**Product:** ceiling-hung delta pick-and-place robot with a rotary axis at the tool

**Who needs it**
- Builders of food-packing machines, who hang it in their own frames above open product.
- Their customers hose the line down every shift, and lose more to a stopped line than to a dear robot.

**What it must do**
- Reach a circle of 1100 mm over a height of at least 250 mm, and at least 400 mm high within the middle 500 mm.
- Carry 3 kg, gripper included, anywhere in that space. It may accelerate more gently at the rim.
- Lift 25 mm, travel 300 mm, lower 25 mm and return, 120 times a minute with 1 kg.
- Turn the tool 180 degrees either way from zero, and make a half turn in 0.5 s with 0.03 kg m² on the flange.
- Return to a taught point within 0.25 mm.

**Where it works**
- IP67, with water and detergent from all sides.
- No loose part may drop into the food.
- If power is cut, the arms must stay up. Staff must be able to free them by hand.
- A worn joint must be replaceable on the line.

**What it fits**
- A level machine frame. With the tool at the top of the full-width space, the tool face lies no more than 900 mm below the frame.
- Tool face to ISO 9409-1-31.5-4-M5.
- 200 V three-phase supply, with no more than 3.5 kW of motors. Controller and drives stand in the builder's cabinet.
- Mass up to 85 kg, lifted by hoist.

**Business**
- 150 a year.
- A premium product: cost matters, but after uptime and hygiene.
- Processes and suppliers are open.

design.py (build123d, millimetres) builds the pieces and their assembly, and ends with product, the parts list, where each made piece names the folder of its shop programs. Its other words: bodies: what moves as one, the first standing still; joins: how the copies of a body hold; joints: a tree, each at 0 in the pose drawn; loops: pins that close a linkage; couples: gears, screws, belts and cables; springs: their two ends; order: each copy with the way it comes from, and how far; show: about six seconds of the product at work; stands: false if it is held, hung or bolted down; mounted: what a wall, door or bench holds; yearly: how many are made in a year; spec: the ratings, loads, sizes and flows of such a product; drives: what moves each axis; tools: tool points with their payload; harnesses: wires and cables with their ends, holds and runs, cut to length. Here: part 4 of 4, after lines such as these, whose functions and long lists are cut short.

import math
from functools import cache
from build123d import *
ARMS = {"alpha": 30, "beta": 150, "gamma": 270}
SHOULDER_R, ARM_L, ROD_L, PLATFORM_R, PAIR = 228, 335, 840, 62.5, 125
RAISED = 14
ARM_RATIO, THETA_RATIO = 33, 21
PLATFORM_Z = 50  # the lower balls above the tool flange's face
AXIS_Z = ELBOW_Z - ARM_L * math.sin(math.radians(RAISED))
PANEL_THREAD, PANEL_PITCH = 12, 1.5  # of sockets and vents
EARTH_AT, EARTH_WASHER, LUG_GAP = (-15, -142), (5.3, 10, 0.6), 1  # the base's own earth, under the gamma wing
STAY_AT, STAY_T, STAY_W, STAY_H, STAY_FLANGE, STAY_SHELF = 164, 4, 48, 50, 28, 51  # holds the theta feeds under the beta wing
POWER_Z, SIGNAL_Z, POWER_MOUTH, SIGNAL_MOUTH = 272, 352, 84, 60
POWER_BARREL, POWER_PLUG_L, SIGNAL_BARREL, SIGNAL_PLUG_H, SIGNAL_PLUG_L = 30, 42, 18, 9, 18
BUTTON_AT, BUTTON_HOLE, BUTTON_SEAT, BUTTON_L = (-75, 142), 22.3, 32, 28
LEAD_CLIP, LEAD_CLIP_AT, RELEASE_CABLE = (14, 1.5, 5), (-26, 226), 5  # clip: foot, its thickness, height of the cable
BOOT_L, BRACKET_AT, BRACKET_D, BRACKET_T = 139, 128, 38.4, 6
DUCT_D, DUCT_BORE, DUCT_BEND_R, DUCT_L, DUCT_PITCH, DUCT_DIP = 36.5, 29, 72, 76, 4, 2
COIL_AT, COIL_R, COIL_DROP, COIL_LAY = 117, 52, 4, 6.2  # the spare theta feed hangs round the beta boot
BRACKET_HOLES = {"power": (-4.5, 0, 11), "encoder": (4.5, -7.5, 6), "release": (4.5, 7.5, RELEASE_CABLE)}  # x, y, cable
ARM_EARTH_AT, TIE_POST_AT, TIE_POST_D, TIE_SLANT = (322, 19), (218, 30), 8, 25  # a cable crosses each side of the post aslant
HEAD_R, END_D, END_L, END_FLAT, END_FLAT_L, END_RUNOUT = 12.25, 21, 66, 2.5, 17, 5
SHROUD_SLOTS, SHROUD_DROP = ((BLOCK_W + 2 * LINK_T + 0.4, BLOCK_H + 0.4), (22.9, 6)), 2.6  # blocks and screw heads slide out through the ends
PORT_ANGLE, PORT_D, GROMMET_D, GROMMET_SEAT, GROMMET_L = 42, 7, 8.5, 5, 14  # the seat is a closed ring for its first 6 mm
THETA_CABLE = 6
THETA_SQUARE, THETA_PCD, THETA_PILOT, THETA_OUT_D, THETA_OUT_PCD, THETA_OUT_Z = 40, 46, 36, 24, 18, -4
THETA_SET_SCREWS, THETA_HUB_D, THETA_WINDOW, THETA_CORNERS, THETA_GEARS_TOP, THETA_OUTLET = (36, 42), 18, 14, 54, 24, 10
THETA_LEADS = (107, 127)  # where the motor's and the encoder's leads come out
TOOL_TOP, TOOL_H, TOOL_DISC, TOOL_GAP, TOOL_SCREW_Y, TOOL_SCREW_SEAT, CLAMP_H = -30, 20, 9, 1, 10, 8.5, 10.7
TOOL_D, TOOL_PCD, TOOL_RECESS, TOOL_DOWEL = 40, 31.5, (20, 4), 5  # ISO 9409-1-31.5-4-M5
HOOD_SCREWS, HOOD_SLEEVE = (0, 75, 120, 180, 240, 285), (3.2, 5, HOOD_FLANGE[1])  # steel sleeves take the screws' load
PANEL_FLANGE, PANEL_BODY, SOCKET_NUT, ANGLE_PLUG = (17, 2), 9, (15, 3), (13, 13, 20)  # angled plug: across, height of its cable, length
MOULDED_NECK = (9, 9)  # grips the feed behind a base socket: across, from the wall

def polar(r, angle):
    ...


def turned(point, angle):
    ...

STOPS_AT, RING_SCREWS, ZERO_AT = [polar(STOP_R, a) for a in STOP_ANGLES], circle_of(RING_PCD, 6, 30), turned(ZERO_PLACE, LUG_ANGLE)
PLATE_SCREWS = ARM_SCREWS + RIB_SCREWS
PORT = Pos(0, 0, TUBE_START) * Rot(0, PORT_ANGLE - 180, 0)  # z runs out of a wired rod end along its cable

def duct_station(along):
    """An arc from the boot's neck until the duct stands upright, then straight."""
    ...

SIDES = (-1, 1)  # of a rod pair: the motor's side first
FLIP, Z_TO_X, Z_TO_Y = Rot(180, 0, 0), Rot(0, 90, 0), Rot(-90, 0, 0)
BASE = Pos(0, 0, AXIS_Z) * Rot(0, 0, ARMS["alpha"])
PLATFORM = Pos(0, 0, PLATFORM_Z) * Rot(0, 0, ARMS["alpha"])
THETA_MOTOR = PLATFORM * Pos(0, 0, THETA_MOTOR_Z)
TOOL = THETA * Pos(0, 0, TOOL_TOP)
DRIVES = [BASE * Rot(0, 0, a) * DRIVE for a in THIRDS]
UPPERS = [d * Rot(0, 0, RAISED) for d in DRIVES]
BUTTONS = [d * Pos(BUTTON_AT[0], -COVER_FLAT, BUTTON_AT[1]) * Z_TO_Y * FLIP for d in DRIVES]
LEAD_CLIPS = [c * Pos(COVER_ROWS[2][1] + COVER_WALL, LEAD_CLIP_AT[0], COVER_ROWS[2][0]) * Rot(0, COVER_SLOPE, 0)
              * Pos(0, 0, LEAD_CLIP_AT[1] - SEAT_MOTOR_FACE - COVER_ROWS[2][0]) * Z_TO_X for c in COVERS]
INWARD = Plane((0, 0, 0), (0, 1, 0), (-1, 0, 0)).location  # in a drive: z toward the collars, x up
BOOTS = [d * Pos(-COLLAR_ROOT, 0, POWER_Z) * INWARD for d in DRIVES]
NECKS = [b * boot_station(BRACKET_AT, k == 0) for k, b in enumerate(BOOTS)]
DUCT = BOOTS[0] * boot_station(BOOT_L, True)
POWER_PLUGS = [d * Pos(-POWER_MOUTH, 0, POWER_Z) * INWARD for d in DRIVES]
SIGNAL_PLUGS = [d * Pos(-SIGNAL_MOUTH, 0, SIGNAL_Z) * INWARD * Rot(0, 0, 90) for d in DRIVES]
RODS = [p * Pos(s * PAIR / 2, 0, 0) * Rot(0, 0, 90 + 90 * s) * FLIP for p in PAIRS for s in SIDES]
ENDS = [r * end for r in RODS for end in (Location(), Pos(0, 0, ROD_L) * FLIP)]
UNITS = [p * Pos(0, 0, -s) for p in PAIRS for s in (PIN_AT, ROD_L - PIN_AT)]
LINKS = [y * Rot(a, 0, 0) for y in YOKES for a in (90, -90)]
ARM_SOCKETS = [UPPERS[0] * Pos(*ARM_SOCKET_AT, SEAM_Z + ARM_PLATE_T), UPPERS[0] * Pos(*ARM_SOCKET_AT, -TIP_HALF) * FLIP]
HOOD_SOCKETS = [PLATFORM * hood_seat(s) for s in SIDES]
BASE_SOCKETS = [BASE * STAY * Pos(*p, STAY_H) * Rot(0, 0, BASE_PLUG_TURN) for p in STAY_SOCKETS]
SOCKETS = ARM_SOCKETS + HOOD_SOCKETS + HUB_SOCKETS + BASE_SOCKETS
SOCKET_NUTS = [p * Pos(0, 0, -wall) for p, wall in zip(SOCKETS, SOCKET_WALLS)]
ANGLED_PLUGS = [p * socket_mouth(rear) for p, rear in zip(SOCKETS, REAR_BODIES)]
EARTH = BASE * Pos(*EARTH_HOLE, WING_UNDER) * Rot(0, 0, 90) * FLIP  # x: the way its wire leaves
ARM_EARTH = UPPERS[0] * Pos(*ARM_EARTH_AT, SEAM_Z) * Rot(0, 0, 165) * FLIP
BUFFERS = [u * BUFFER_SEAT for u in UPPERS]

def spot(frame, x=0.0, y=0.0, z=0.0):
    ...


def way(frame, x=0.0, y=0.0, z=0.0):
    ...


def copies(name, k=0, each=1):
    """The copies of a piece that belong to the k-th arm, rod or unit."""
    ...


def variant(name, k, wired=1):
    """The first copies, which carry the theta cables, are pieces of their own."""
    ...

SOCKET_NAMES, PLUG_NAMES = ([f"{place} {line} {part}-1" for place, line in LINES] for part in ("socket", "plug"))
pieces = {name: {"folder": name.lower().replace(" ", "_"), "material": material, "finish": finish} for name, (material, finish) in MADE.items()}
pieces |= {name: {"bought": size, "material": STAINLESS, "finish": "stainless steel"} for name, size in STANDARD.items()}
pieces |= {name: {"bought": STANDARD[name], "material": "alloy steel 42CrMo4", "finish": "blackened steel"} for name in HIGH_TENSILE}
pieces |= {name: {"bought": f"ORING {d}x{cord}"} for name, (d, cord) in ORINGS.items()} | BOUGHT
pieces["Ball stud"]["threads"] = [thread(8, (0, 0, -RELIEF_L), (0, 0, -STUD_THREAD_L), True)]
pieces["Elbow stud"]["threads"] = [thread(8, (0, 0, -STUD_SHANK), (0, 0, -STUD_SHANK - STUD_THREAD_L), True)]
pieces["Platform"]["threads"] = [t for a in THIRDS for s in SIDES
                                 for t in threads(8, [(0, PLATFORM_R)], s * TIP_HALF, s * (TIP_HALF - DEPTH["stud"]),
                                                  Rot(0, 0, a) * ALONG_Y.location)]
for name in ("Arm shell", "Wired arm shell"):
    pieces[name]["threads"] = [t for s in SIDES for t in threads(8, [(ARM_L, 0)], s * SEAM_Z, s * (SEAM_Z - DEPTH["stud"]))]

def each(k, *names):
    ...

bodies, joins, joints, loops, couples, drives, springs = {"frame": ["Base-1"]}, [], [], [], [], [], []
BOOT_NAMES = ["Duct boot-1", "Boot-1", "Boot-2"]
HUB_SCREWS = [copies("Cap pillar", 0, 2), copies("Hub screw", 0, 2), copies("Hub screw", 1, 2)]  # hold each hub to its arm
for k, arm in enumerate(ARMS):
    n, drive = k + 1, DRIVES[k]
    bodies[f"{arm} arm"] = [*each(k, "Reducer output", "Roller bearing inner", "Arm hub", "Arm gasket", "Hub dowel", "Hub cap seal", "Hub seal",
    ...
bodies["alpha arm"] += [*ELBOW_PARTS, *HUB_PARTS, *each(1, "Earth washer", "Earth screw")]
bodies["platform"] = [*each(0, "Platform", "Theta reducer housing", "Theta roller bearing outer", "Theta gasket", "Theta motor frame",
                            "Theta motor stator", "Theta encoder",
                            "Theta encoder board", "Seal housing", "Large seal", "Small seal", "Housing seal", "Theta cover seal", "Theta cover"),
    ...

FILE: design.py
bodies["tool"] = [*each(0, "Theta reducer output", "Theta roller bearing inner", "Spacer", "Output shaft", "Tool flange", "Flange clamp",
                        "Flange cover"),
                  *copies("Spacer screw", 0, 3), *copies("Shaft screw", 0, 6), *copies("Flange screw", 0, 2)]
bodies["theta rotor"] = [*each(0, "Theta motor rotor", "Theta reducer input"), *copies("Theta set screw", 0, 2),
                         *copies("Theta motor bearing inner", 0, 2)]
joints += [{"name": "theta", "type": "hinge", "on": "platform", "moves": "tool", "at": spot(PLATFORM), "axis": [0, 0, 1], "range": [-180, 180]},
           {"name": "theta rotor", "type": "hinge", "on": "platform", "moves": "theta rotor", "at": spot(THETA_MOTOR), "axis": [0, 0, 1]}]
couples.append({"follows": "theta rotor", "drive": "theta", "ratio": THETA_RATIO,
                "between": each(0, "Theta reducer input", "Theta reducer output"), "unit": True})
drives.append({"joint": "theta", "by": each(0, "Theta motor stator", "Theta motor rotor"), "rated": 5.5, "peak": 9.8, "speed": 855, "brake": False})
joins += [["Large seal-1", "Seal housing-1", "press"], ["Small seal-1", "Seal housing-1", "press"],
          ["Theta gasket-1", "Theta reducer housing-1", "press"], ["Flange clamp-1", "Output shaft-1", "clamp"]]
joins += [["Theta cover-1", "Theta cover foot-1", "glue"], *[[c, "Theta cover foot-1", "press"] for c in copies("Foot sleeve", 0, len(HOOD_SCREWS))]]
joins += [["Duct-1", "Duct boot-1", "press"], ["Flange cover-1", "Tool flange-1", "press"]]  # rubber that is stretched on by hand


# ================================================================ order of assembly
def put(names, frame=None, travel=0, **toward):
    step = {"put": [names] if isinstance(names, str) else names}
    return step | {"from": way(frame, **toward), "travel": travel} if frame else step


def group(name, steps, frame, travel, **toward):
    return [{"group": name, "steps": steps}, put(f"@{name}", frame, travel, **toward)]


def fit_socket(i):
    """A socket goes in on its O-ring, and is not turned."""
    return group(f"socket {i + 1}", [put(SOCKET_NAMES[i]), put(each(i, "Socket seal"), SOCKETS[i], 15, z=-1)], SOCKETS[i], 20, z=1)


def fit_from_behind(*which):
    return [step for i in which for step in (*fit_socket(i), put(each(i, "Socket nut"), SOCKETS[i], 10, z=-1))]


order = [put("Base-1"), put("Top seal-1", BASE, 20, z=1), put("Top plate-1", BASE, 20, z=1), put(copies("Top screw", 0, 6), BASE, 20, z=1),
         put(copies("Eyebolt", 0, 3), BASE, 30, z=1), put("Rating plate-1", BASE, 200, z=-1),
         put(copies("Rating plate screw", 0, 2), BASE, 200, z=-1),
         put("Cable stay-1", BASE, 200, z=-1), put(copies("Stay screw", 0, 2), BASE, 200, z=-1), *fit_from_behind(6, 7),
         put("Earth washer-1", BASE, 200, z=-1), put("Earth screw-1", BASE, 200, z=-1)]
for k, arm in enumerate(ARMS):
    d = DRIVES[k]
    order += [put(copies("Stop pin", k, 2), d, 40, z=-1), put(copies("Stop screw", k, 2), d, 30, z=1)]
    order += group(f"{arm} seal ring", [put(each(k, "Seal ring")), put(each(k, "Ring seal"), d, 20, z=1)], d, 40, z=-1)
    order += [put(copies("Ring screw", k, len(RING_SCREWS)), d, 60, z=1),
              put(each(k, "Reducer housing", "Reducer output", "Reducer input", "Roller bearing outer", "Roller bearing inner",
                       "Input bearing outer", "Input bearing inner"), d, 200, z=1),
              put(copies("Reducer bolt", k, 4), d, 150, z=1),
              put(each(k, "Output seal"), d, 40, z=-1),  # back first over the shaft's lead-in, in plain sight
              put(each(k, "Motor adapter"), d, 120, z=1),
              put(copies("Adapter screw", k, 4), d, 120, z=1),
              put(each(k, "Motor seal"), d, 60, z=1),
              put(each(k, "Motor frame", "Motor stator", "Motor rotor", "Motor brake", "Motor encoder",
                       "Encoder board") + copies("Motor bearing outer", k, 2) + copies("Motor bearing inner", k, 2), d, 120, z=1),
              put(copies("Motor bolt", k, 4), d, 200, z=1), put(each(k, "Clamp bolt"), d, 120, x=1), put(each(k, "Access plug"), d, 60, x=1),
              put(copies("Pillar", k, 2), d, 15, y=1)]
for k, arm in enumerate(ARMS):
    d = DRIVES[k]
    shell = [put(variant("Arm shell", k)), put(copies("Shell dowel", k, 2), d, 20, z=1)]
    plate = [put(variant("Arm plate", k)), put(each(k, "Arm gasket"), d, 20, z=-1)]
    cap = [put(variant("Hub cap", k)), put(each(k, "Hub cap seal"), d, 20, z=1)]
    if k == 0:  # wired while it lies open
        shell += [*fit_socket(1), put("Socket nut-2", d, 60, z=1)]
        plate += [*fit_socket(0), put("Socket nut-1", d, 20, z=-1), put("Earth washer-2", d, 20, z=-1), put("Earth screw-2", d, 20, z=-1)]
        cap += fit_from_behind(4, 5)
    plate = group(f"{arm} plate", plate, d, 30, z=1)
    hub = group(f"{arm} hub", [put(each(k, "Arm hub")), put(each(k, "Hub dowel"), d, 45, z=1),
                               put(copies("Buffer plate", k, 2), BUFFERS[k], 35, x=1), put(each(k, "Stop buffer"), BUFFERS[k], 35, x=1),
                               put(copies("Buffer pin", k, 2), BUFFERS[k], 65, z=1),
                               put(each(k, "Plate seal"), d, 10, z=-1), put(each(k, "Hub seal"), d, 10, z=1)], d, 20, z=1)
    order += group(f"{arm} upper arm", [*shell, *plate, put(copies("Arm screw", k, len(PLATE_SCREWS)), d, 30, z=1),
                                        put(each(k, "Stud seal"), d, 10, z=1),
                                        put(f"Elbow stud-{2 * k + 1}", d, 35, z=1), put(f"Elbow stud-{2 * k + 2}", d, 35, z=-1),
                                        *hub, put(HUB_SCREWS[k], d, 80, z=-1)], d, 30, z=-1)
    order += [put(copies("Hub washer", k, 6), d, 70, z=-1), put(copies("Hub bolt", k, 6), d, 110, z=-1)]
    cap = group(f"{arm} hub cap", cap, d, 25, z=-1)
    order += [put(each(k - 1, "Cap stud"), d, 80, z=-1), *cap] if k else [*cap, put(copies("Hub cap screw", 0, 2), d, 25, z=-1)]
for k, arm in enumerate(ARMS):
    d = DRIVES[k]
    nuts = [{"put": each(k, name), "path": [way(d, y=y), way(d, z=-70)]} for name, y in (("Switch nut", 60), ("Vent nut", -30))]
    order += group(f"{arm} cover", [put(each(k, "Motor cover")), put(each(k, "Cover seal"), d, 20, z=-1),
                                    put(each(k, "Release switch", "Release button"), d, 40, y=-1), put(each(k, "Vent"), d, 20, y=1), *nuts,
                                    {"put": each(k, "Lead clip"), "path": [way(d, x=30), way(d, z=-140)]}], d, 290, z=1)
    order += [put(copies("Cover washer", k, 2), d, 80, y=1), put(copies("Cover bolt", k, 2), d, 80, y=1),
              put(each(k, "Power plug"), d, 60, x=-1), put(each(k, "Encoder plug"), d, 80, x=-1),
              put(each(k, "Collar cap"), d, 40, x=-1), put(BOOT_NAMES[k], d, 40, x=-1), put(each(k, "Cable bracket"), NECKS[k], 25, z=1)]
order += [put("Duct-1", DUCT, 20, z=1)]
P = PLATFORM
sleeves = [{"put": each(k, "Foot sleeve"), "path": [way(P, z=8), way(P, *polar(40, a))]} for k, a in enumerate(HOOD_SCREWS)]
order += group("platform", [
    put("Platform-1"), put(each(0, "Theta reducer housing", "Theta reducer output", "Theta reducer input", "Theta roller bearing outer",
                                "Theta roller bearing inner"), P, 30, z=1),
    put(copies("Theta reducer screw", 0, 2), P, 30, z=-1),
    put(each(0, "Theta motor frame", "Theta motor stator", "Theta motor rotor", "Theta encoder",
             "Theta encoder board") + copies("Theta motor bearing outer", 0, 2) + copies("Theta motor bearing inner", 0, 2), P, 40, z=1),
    put(copies("Theta motor screw", 0, 2), P, 110, z=1), put(copies("Theta set screw", 0, 2), P, 70, x=-1), put("Theta gasket-1", P, 60, x=-1),
    put("Spacer-1", P, 20, z=-1), put(copies("Spacer screw", 0, 3), P, 20, z=-1), put("Output shaft-1", P, 20, z=-1),
    put(copies("Shaft screw", 0, 6), P, 40, z=-1),
    put("Housing seal-1", P, 50, z=-1),
    *group("seal housing", [put("Seal housing-1"), put("Small seal-1", P, 20, z=-1), put("Large seal-1", P, 20, z=1)], P, 50, z=-1),
    put(copies("Housing bolt", 0, 6), P, 170, z=1),
    put("Tool flange-1", P, 20, z=-1), put("Flange clamp-1", TOOL, 80, x=1), put(copies("Flange screw", 0, 2), TOOL, 80, x=1),
    put("Flange cover-1", P, 30, z=-1),
    put("Theta cover seal-1", P, 160, z=1),
    *group("theta cover", [put("Theta cover-1"), *fit_socket(2), *fit_socket(3),
                           *[{"put": each(i, "Socket nut"), "path": [way(SOCKET_NUTS[i], z=-25), way(P, z=-80)]} for i in (2, 3)],
                           *group("theta cover foot", [put("Theta cover foot-1"), *sleeves], P, 50, z=-1)], P, 160, z=1),
    put(copies("Theta cover screw", 0, len(HOOD_SCREWS))[1:], P, 160, z=1),
    {"put": ["Theta cover screw-1"], "path": [way(P, z=14), way(P, x=40)]},  # under the nose: an angled key turns it
    *[put(each(r, "Ball stud"), RODS[r], 12, x=-1) for r in range(6)]], P, 100, z=-1)
for r in range(6):
    steps = [put(f"Rod tube-{r + 1}")]
    for i, e in enumerate((2 * r, 2 * r + 1)):
        end, yoke = ENDS[e], 4 * (r // 2) + 2 * i + r % 2
        steps += [put(variant("Rod end", e, 4), end, 30, z=-1), put(each(e, "Socket"), end, 25, x=1), put(each(e, "Filler plug"), end, 10, x=-1),
                  put(each(e, "Pivot pin"), end, 30, y=1)]
        steps += [put(each(e, "Grommet"), end * PORT, 15, z=1)] * (r < 2)
        for p in (2 * yoke, 2 * yoke + 1):
            steps += [put(each(p, "Pivot bush"), LINKS[p], 10, z=1), put(each(p, "Spring plate"), LINKS[p], 10, z=1)]
        steps += [put(each(yoke, "Spring block"), end, 20, x=1), *[put(each(p, "Plate screw"), LINKS[p], 15, z=1) for p in (2 * yoke, 2 * yoke + 1)]]
    order += group(f"rod {r + 1}", steps, RODS[r], 11, x=-1)
for u in range(6):
    away = 40 if u % 2 else -40
    back = {"put": each(u, "Spring cover back"), "path": [way(UNITS[u], y=5.3, z=-SHROUD_DROP), way(UNITS[u], y=3, z=-SHROUD_DROP),
                                                          way(UNITS[u], y=20, z=away), way(UNITS[u], z=away), way(UNITS[u], y=-120)]}
    order += [put(each(u, "Spring"), UNITS[u], 40, y=-1), back, put(each(u, "Spring cover front"), UNITS[u], 40, y=-1)]
order += [put(name, frame, 8, z=1) for name, frame in zip(PLUG_NAMES[:6], ANGLED_PLUGS)]
order += [{"put": [PLUG_NAMES[i]], "path": [way(ANGLED_PLUGS[i], z=8), way(ANGLED_PLUGS[i], x=110)]} for i in (6, 7)]  # in under the wing


def reach(x, y, drop, turn, seconds):
    """The arm angles that put the platform at x, y, and drop below the drive axes."""
    move = {"theta": turn}
    for arm, heading in ARMS.items():
        out, side = turned((x, y), -heading)
        out += PLATFORM_R - SHOULDER_R
        span = math.hypot(out, drop)
        elbow = math.acos((ARM_L**2 + span**2 + side**2 - ROD_L**2) / (2 * ARM_L * span))
        move[arm] = round(math.degrees(math.atan2(drop, out) - elbow) + RAISED, 1)
    return {"move": move, "seconds": seconds}


STATIONS, TRAVEL_DROP, PICK_DROP = [(-350, -140, 0), (350, -140, 180), (0, 370, -90)], 760, 900  # x, y and turn of the tool
show = [reach(x, y, drop, turn, seconds) for x, y, turn in STATIONS for drop, seconds in ((TRAVEL_DROP, 0.8), (PICK_DROP, 0.4), (TRAVEL_DROP, 0.4))]
show.append(reach(0, 0, AXIS_Z - PLATFORM_Z, 0, 1))


# ================================================================ wiring
# The four servo drives, the 24 V supply and the stop circuit stand in the cabinet; every cable ends open toward it.
#   200 V three-phase from each arm's drive, 6.6 A rated, 20 A peak: "power" cable, 1.5 mm2, with the motor's earth.
#   200 V three-phase from the theta drive, 1.1 A rated, 3.3 A peak: feed, hub loop, arm, left alpha rod, hood and motor leads,
#     0.5 mm2 (the loop 0.34), plugs 5 A.
#   24 V from each arm drive's brake output, 0.8 A: two cores of the "power" cable.
#   24 V for release by hand, 0.8 A: "release" cable, plugged to the cover's own lead at the collar; the red button bridges that brake output.
#   5 V, 0.15 A, and 3.6 V back-up from each drive's encoder port: "encoder" cable; for theta through the right alpha rod.
#   Each drive has its breaker and trips on overcurrent and motor overload; each 24 V line has a 2 A fuse.
#   Earth: 4 mm2 to the base's own screw; the theta motor's earth core also earths the alpha arm, at a screw of its own, and the platform.
#   Both theta screens run from the cabinet to the motor's frame, through the shell and a pole of each connector.
#   Above the boots the installer clamps the cables to the mounting frame.
#   The guard and the stop button cut all four drives by their safe-torque-off inputs, and the brakes close.
PHASES = {"U": "red", "V": "white", "W": "blue", "PE": "green-yellow"}
SIGNALS = {"E5V": "red", "E0V": "black", "BAT+": "orange", "BAT-": "brown", "S+": "blue", "S-": "violet"}
SCREEN = {"SCREEN": "grey"}  # the drain wire
THETA_LINES = {"motor": (PHASES | SCREEN, 0.5, "AWG20", 1.1, "M12 5", "Micro-Fit 2x3"),
               "encoder": (SIGNALS | SCREEN, 0.14, "AWG26", 0.15, "M12 8", "Micro-Fit 2x4")}  # nets, mm2, leads, amps, plugs outside and inside
FREE = {"elbow": 208, "rod": 765, "wrist": 212, "hood": 135, "motor": 60, "encoder": 80, "socket": 92, "arm": (272, 280), "hub": 385,
        "stay": (292, 275), "coil": (315, 355), "tail": (280, 295), "earth": 56, "arm earth": 36, "button": 100, "collar": 64,
        "tie": 80}  # cut lengths between holds
HUB_LOOP = [(55, -22), (105, -3), (130, 42), (105, 84), (55, 89), (0, 73)]  # level with the arm's swing
LOOP_CABLES = ((0.34, 5.7), (0.14, 5))  # mm2, across: the fine-stranded kind for continuous flexing
TAILS = {"power": (106, 99), "encoder": (104, 101), "release": (93, 88)}  # from plug or tie to bracket: bent boot, straight boot
RELEASE_PLUG_AT, LEAD_PLUG_AT = (-132, -22, POWER_Z - 6), (-4, 24.5, 108)  # inline pairs: just outside a collar, beside the theta motor
RISERS = {"power": (79, 122), "encoder": (75, 107), "release": (75, 117)}  # from the bracket up toward the ceiling
RISER_R, RISER_H, RISER_LEAN = 66, 75, 30  # they lean away from the next arm's hub


def cores(nets, amps, first=1):
    return [[net, str(pin), str(pin), colour, 0 if net in ("PE", "SCREEN") else amps] for pin, (net, colour) in enumerate(nets.items(), first)]


def socket_end(on_copy, by, frame, **more):
    """A harness end at a frame's origin, leaving along its z."""
    return {"on": on_copy, "by": by, "at": spot(frame), "out": way(frame, z=1), "row": way(frame, x=1), **more}


def inline_end(by, frame, mates, **more):
    return {"by": by, "at": spot(frame), "out": way(frame, z=1), "row": way(frame, x=1), "mates": mates, **more}


def open_end(frame):
    return {"by": "open", "at": spot(frame), "out": way(frame, z=-1)}


def earth_end(screw_copy, frame):
    return {"on": screw_copy, "by": "ring M5", "at": spot(frame, z=EARTH_WASHER[2]), "out": way(frame, x=1), "row": way(frame, z=1)}


def grip(copy, frame):
    return {"by": copy, "at": spot(frame), "along": way(frame, z=1), "after": copy}


def coil(side, turns):
    """A frame on a spare feed, so many turns past its first tie; z runs along the cable."""
    along = COIL_AT + (COIL_LAY + STAY_T) * (0.5 - turns) - (side > 0) * 2 * COIL_LAY * max(turns - 1, 0)
    return BOOTS[1] * Pos(-COIL_DROP, 0, along) * Rot(0, 0, 360 * turns) * Pos(COIL_R + side * COIL_LAY / 2, 0, 0) * Z_TO_Y


harnesses = [{"name": "base earth", "after": "Earth screw-1",
              "ends": {"cabinet": open_end(EARTH * Pos(50, 0, -25) * FLIP), "base": earth_end("Earth screw-1", EARTH)},
              "runs": [["cabinet", FREE["earth"], "base"]], "wires": [["PE", "cabinet.1", "base.1", "4 mm2 green-yellow"]]}]
for k, arm in enumerate(ARMS):
    d, motor = DRIVES[k], f"Motor frame-{k + 1}"
    pair, release = d * Pos(*RELEASE_PLUG_AT) * INWARD, cores({"+24V": "red", "BK+": "brown"}, 0.8)
    harnesses.append({  # comes on the switch, and is clamped in the cover before that goes on
        "name": f"{arm} button", "after": f"Lead clip-{k + 1}",
        "ends": {"switch": socket_end(f"Release switch-{k + 1}", "lead", BUTTONS[k] * Pos(0, 0, -BUTTON_L) * FLIP),
                 "plug": inline_end("JST SM 2", pair * FLIP, f"{arm} release.unit")},
        "holds": {"clip": grip(f"Lead clip-{k + 1}", LEAD_CLIPS[k] * Pos(0, 0, LEAD_CLIP[2]) * Z_TO_X)},
        "runs": [["switch", FREE["button"], spot(d, BUTTON_AT[0] - 4, -20, BUTTON_AT[1] + 30), "clip", FREE["collar"], "plug"]],
        "cables": [{"kind": "2x0.25 cable", "d": RELEASE_CABLE, "from": "switch", "to": "plug", "cores": release}]})
    riser = BOOTS[k] * Rot(0, 0, -RISER_LEAN) * Pos(RISER_H, 0, BOOT_L + RISER_R - BRACKET_T) * Z_TO_X * Rot(0, 0, RISER_LEAN)
    tie = POWER_PLUGS[k] * Pos(0, -POWER_BARREL / 2 - 2, POWER_PLUG_L - 3)  # the encoder's cable is tied to the power plug's metal clamp
    ties = {"tie": {"tie": f"Power plug-{k + 1}", "at": spot(tie), "along": way(tie, z=1)}}
    lines = {
        "power": (socket_end(motor, "M23 9", POWER_PLUGS[k] * Pos(0, 0, POWER_PLUG_L), drawn=f"Power plug-{k + 1}"), [], "6x1.5 screened cable",
                  cores(PHASES, 6.6) + cores({"BK+": "brown", "BK-": "black"}, 0.8, 5)),
        "encoder": (socket_end(motor, "M17 10", SIGNAL_PLUGS[k] * Pos(SIGNAL_PLUG_L, 0, SIGNAL_PLUG_H) * Z_TO_X, drawn=f"Encoder plug-{k + 1}"),
                    [FREE["tie"], "tie"], "6x0.25 screened cable", cores(SIGNALS, 0.15)),
        "release": (inline_end("JST SM 2", pair, f"{arm} button.plug"), [], "2x0.25 cable", release),
    }
    for name, (end, tied, kind, wires) in lines.items():
        x, y, across = BRACKET_HOLES[name]
        out = DUCT * duct_station(DUCT_L - 2 * DUCT_PITCH) if k == 0 else riser
        harnesses.append({"name": f"{arm} {name}", "after": f"Encoder plug-{k + 1}",
                          "ends": {"unit": end | {"fitted_in_place": True}, "cabinet": open_end(out * Pos(x, y))},
                          "holds": {"bracket": grip(f"Cable bracket-{k + 1}", NECKS[k] * Pos(x, y, BRACKET_T / 2))} | (ties if tied else {}),
                          "runs": [["unit", *tied, TAILS[name][k > 0], "bracket", RISERS[name][k > 0], "cabinet"]],
                          "cables": [{"kind": kind, "d": across, "from": "unit", "to": "cabinet", "cores": wires}]})

for i, (name, (nets, mm2, lead, amps, plug, inner)) in enumerate(THETA_LINES.items()):
    s = SIDES[i]
    cable = lambda a, b, core=mm2, across=THETA_CABLE: {"kind": f"{len(nets) - 1}x{core} screened robot cable grey", "d": across, "from": a, "to": b,
                                                        "cores": cores(nets, amps)}
    wires = lambda a, b: [[net, f"{a}.{pin}", f"{b}.{pin}", f"{lead} PTFE {colour}", load] for net, pin, _, colour, load in cores(nets, amps)]
    behind, outlet = Pos(0, 0, -PANEL_BODY) * FLIP, Pos(ANGLE_PLUG[2], 0, ANGLE_PLUG[1]) * Z_TO_X
    post = UPPERS[0] * Pos(TIE_POST_AT[0], TIE_POST_AT[1] - s * (TIE_POST_D + 0.6), 3 * s) * Rot(0, -s * TIE_SLANT, 0)
    moulded = lambda p, back: socket_end(SOCKET_NAMES[p], "mould", SOCKETS[p] * Pos(0, 0, back))
    plugged = lambda p: socket_end(SOCKET_NAMES[p], plug, ANGLED_PLUGS[p] * outlet, drawn=PLUG_NAMES[p], after=PLUG_NAMES[p], fitted_in_place=True,
                                   keyed="by size, key and gender")
    harnesses.append({  # comes moulded to its socket; its far end is made off in the cabinet
        "name": f"theta {name} feed", "after": SOCKET_NAMES[i + 6], "cables": [cable("base", "cabinet")],
        "ends": {"base": moulded(i + 6, MOULDED_NECK[1]), "cabinet": open_end(coil(s, 1.75) * Pos(0, 0, COIL_R / 2))},
        "holds": {hold: {"tie": "Cable stay-1", "at": spot(coil(s, turns)), "along": way(coil(s, turns), z=1), "after": "Boot-1"}
                  for turns, hold in enumerate(("stay", "coil"))},
        "runs": [["base", FREE["stay"][i], spot(BASE_SOCKETS[i], z=30), *[spot(coil(s, t / 8)) for t in range(-5, 0)],
                  "stay", FREE["coil"][i], *[spot(coil(s, t / 8)) for t in range(1, 8)],
                  "coil", FREE["tail"][i], *[spot(coil(s, t / 8)) for t in range(9, 14)], "cabinet"]]})
    plane = spot(DRIVES[0].inverse() * ANGLED_PLUGS[i + 4] * outlet)[2]
    harnesses.append({  # takes the arm's swing by bending alone, and is renewed from outside by its two plugs
        "name": f"theta {name} loop", "after": PLUG_NAMES[i + 4], "cables": [cable("hub", "base", *LOOP_CABLES[i])],
        "ends": {"hub": plugged(i + 4), "base": plugged(i + 6)},
        "runs": [["hub", FREE["hub"], *[spot(DRIVES[0], *p, plane) for p in HUB_LOOP], "base"]]})
    inside = {  # led through hub, open arm, nut and wall; its elbow socket is soldered on and potted outside, then drawn back into the wall
        "name": f"theta {name} arm", "after": "Socket nut-2", "cables": [cable("arm", "hub")],
        "ends": {"arm": socket_end(SOCKET_NAMES[i], "solder", ARM_SOCKETS[i] * behind, pitch=PANEL_THREAD / len(nets), fitted_in_place=True),
                 "hub": moulded(i + 4, PANEL_FLANGE[1])},
        "holds": {"post": {"tie": "Wired arm shell-1", "at": spot(post), "along": way(post, x=-1)}},
        "runs": [["arm", FREE["socket"], "post", FREE["arm"][i], spot(UPPERS[0], 135, 30 - 5 * s, -8 * s), spot(UPPERS[0], 60, 14, -5 * s), "hub"]]}
    if "PE" in nets:
        inside["ends"]["earth"] = earth_end("Earth screw-2", ARM_EARTH)
        inside["runs"].append(["arm", FREE["arm earth"], "earth"])
        inside["wires"] = [["PE", "arm.4", "earth.1", f"{mm2} mm2 green-yellow"]]
    harnesses.append(inside)
    upper, lower = (ENDS[2 * i + e] for e in (0, 1))
    harnesses.append({  # drawn through the open tube; ends and grommets are slid along it and glued, then its plugs go on, all on the bench
        "name": f"theta {name} rod", "after": f"Rod tube-{i + 1}", "cables": [cable("arm", "platform")],
        "ends": {"arm": plugged(i), "platform": plugged(i + 2)},
        "holds": {end: grip(f"Grommet-{2 * i + e + 1}", ENDS[2 * i + e] * PORT * Pos(0, 0, GROMMET_SEAT + GROMMET_L / 2))
                  for e, end in enumerate(("upper", "lower"))},
        "runs": [["arm", FREE["elbow"], *[spot(UPPERS[0], x, y, -s * z) for x, y, z in ((340, 20, 55), (364, 0, 92), (342, -14, 112))], "upper",
                  FREE["rod"], spot(upper, z=2 * END_L), spot(lower, z=2 * END_L), "lower",
                  FREE["wrist"], *[spot(PLATFORM, x, s * y, z) for x, y, z in ((70, 92, 3), (55, 84, -19), (37, 62, -18), (29, 50, 10))],
                  "platform"]]})
    pair = PLATFORM * Pos(LEAD_PLUG_AT[0], s * LEAD_PLUG_AT[1], LEAD_PLUG_AT[2])
    leads = PLATFORM * Pos((THETA_SQUARE + THETA_OUTLET) / 2, s * THETA_OUTLET / 2, THETA_LEADS[i]) * Rot(-90 * s, 0, 0)
    harnesses.append({
        "name": f"theta {name} leads", "after": "Theta motor frame-1", "wires": wires("motor", "plug"),
        "ends": {"motor": socket_end("Theta motor frame-1", "lead", leads, pitch=1.5),
                 "plug": inline_end(inner, pair * FLIP, f"theta {name} hood.plug", body="platform")},
        "runs": [{"via": ["motor", FREE[name], spot(PLATFORM, 20, s * 19, THETA_LEADS[i] - 12), spot(PLATFORM, 6, s * 24, 86), "plug"],
                  "cover": "twisted"}]})
    harnesses.append({  # long enough to hang out of the lifted hood, where it is plugged by hand
        "name": f"theta {name} hood", "after": "Theta cover seal-1", "wires": wires("socket", "plug"),
        "ends": {"socket": socket_end(SOCKET_NAMES[i + 2], "lead", HOOD_SOCKETS[i] * behind, pitch=1.5),
                 "plug": inline_end(inner, pair, f"theta {name} leads.plug", body="platform")},
        "runs": [{"via": ["socket", FREE["hood"], *[spot(PLATFORM, x, s * y, z) for x, y, z in ((35, 17, 80), (30, 18, 110), (8, 25, 135))], "plug"],
                  "cover": "twisted"}]})

product = {
    "name": "Washdown delta robot, 1100 mm, four axes",
    "yearly": 150,
    "pieces": pieces, "bodies": bodies, "joins": joins, "joints": joints, "loops": loops, "couples": couples, "drives": drives, "springs": springs,
    "tools": [{"on": "Tool flange-1", "at": spot(TOOL, z=-TOOL_H), "payload_kg": 3}],
    "harnesses": harnesses, "order": order, "show": show,
    "stands": False, "mounted": ["Base-1"],
    "spec": {"grams": 75000, "volts": 200, "watts": 3100, "ip": 67, "mates": [["Tool flange-1", f"PCD {TOOL_PCD}"]]},
}
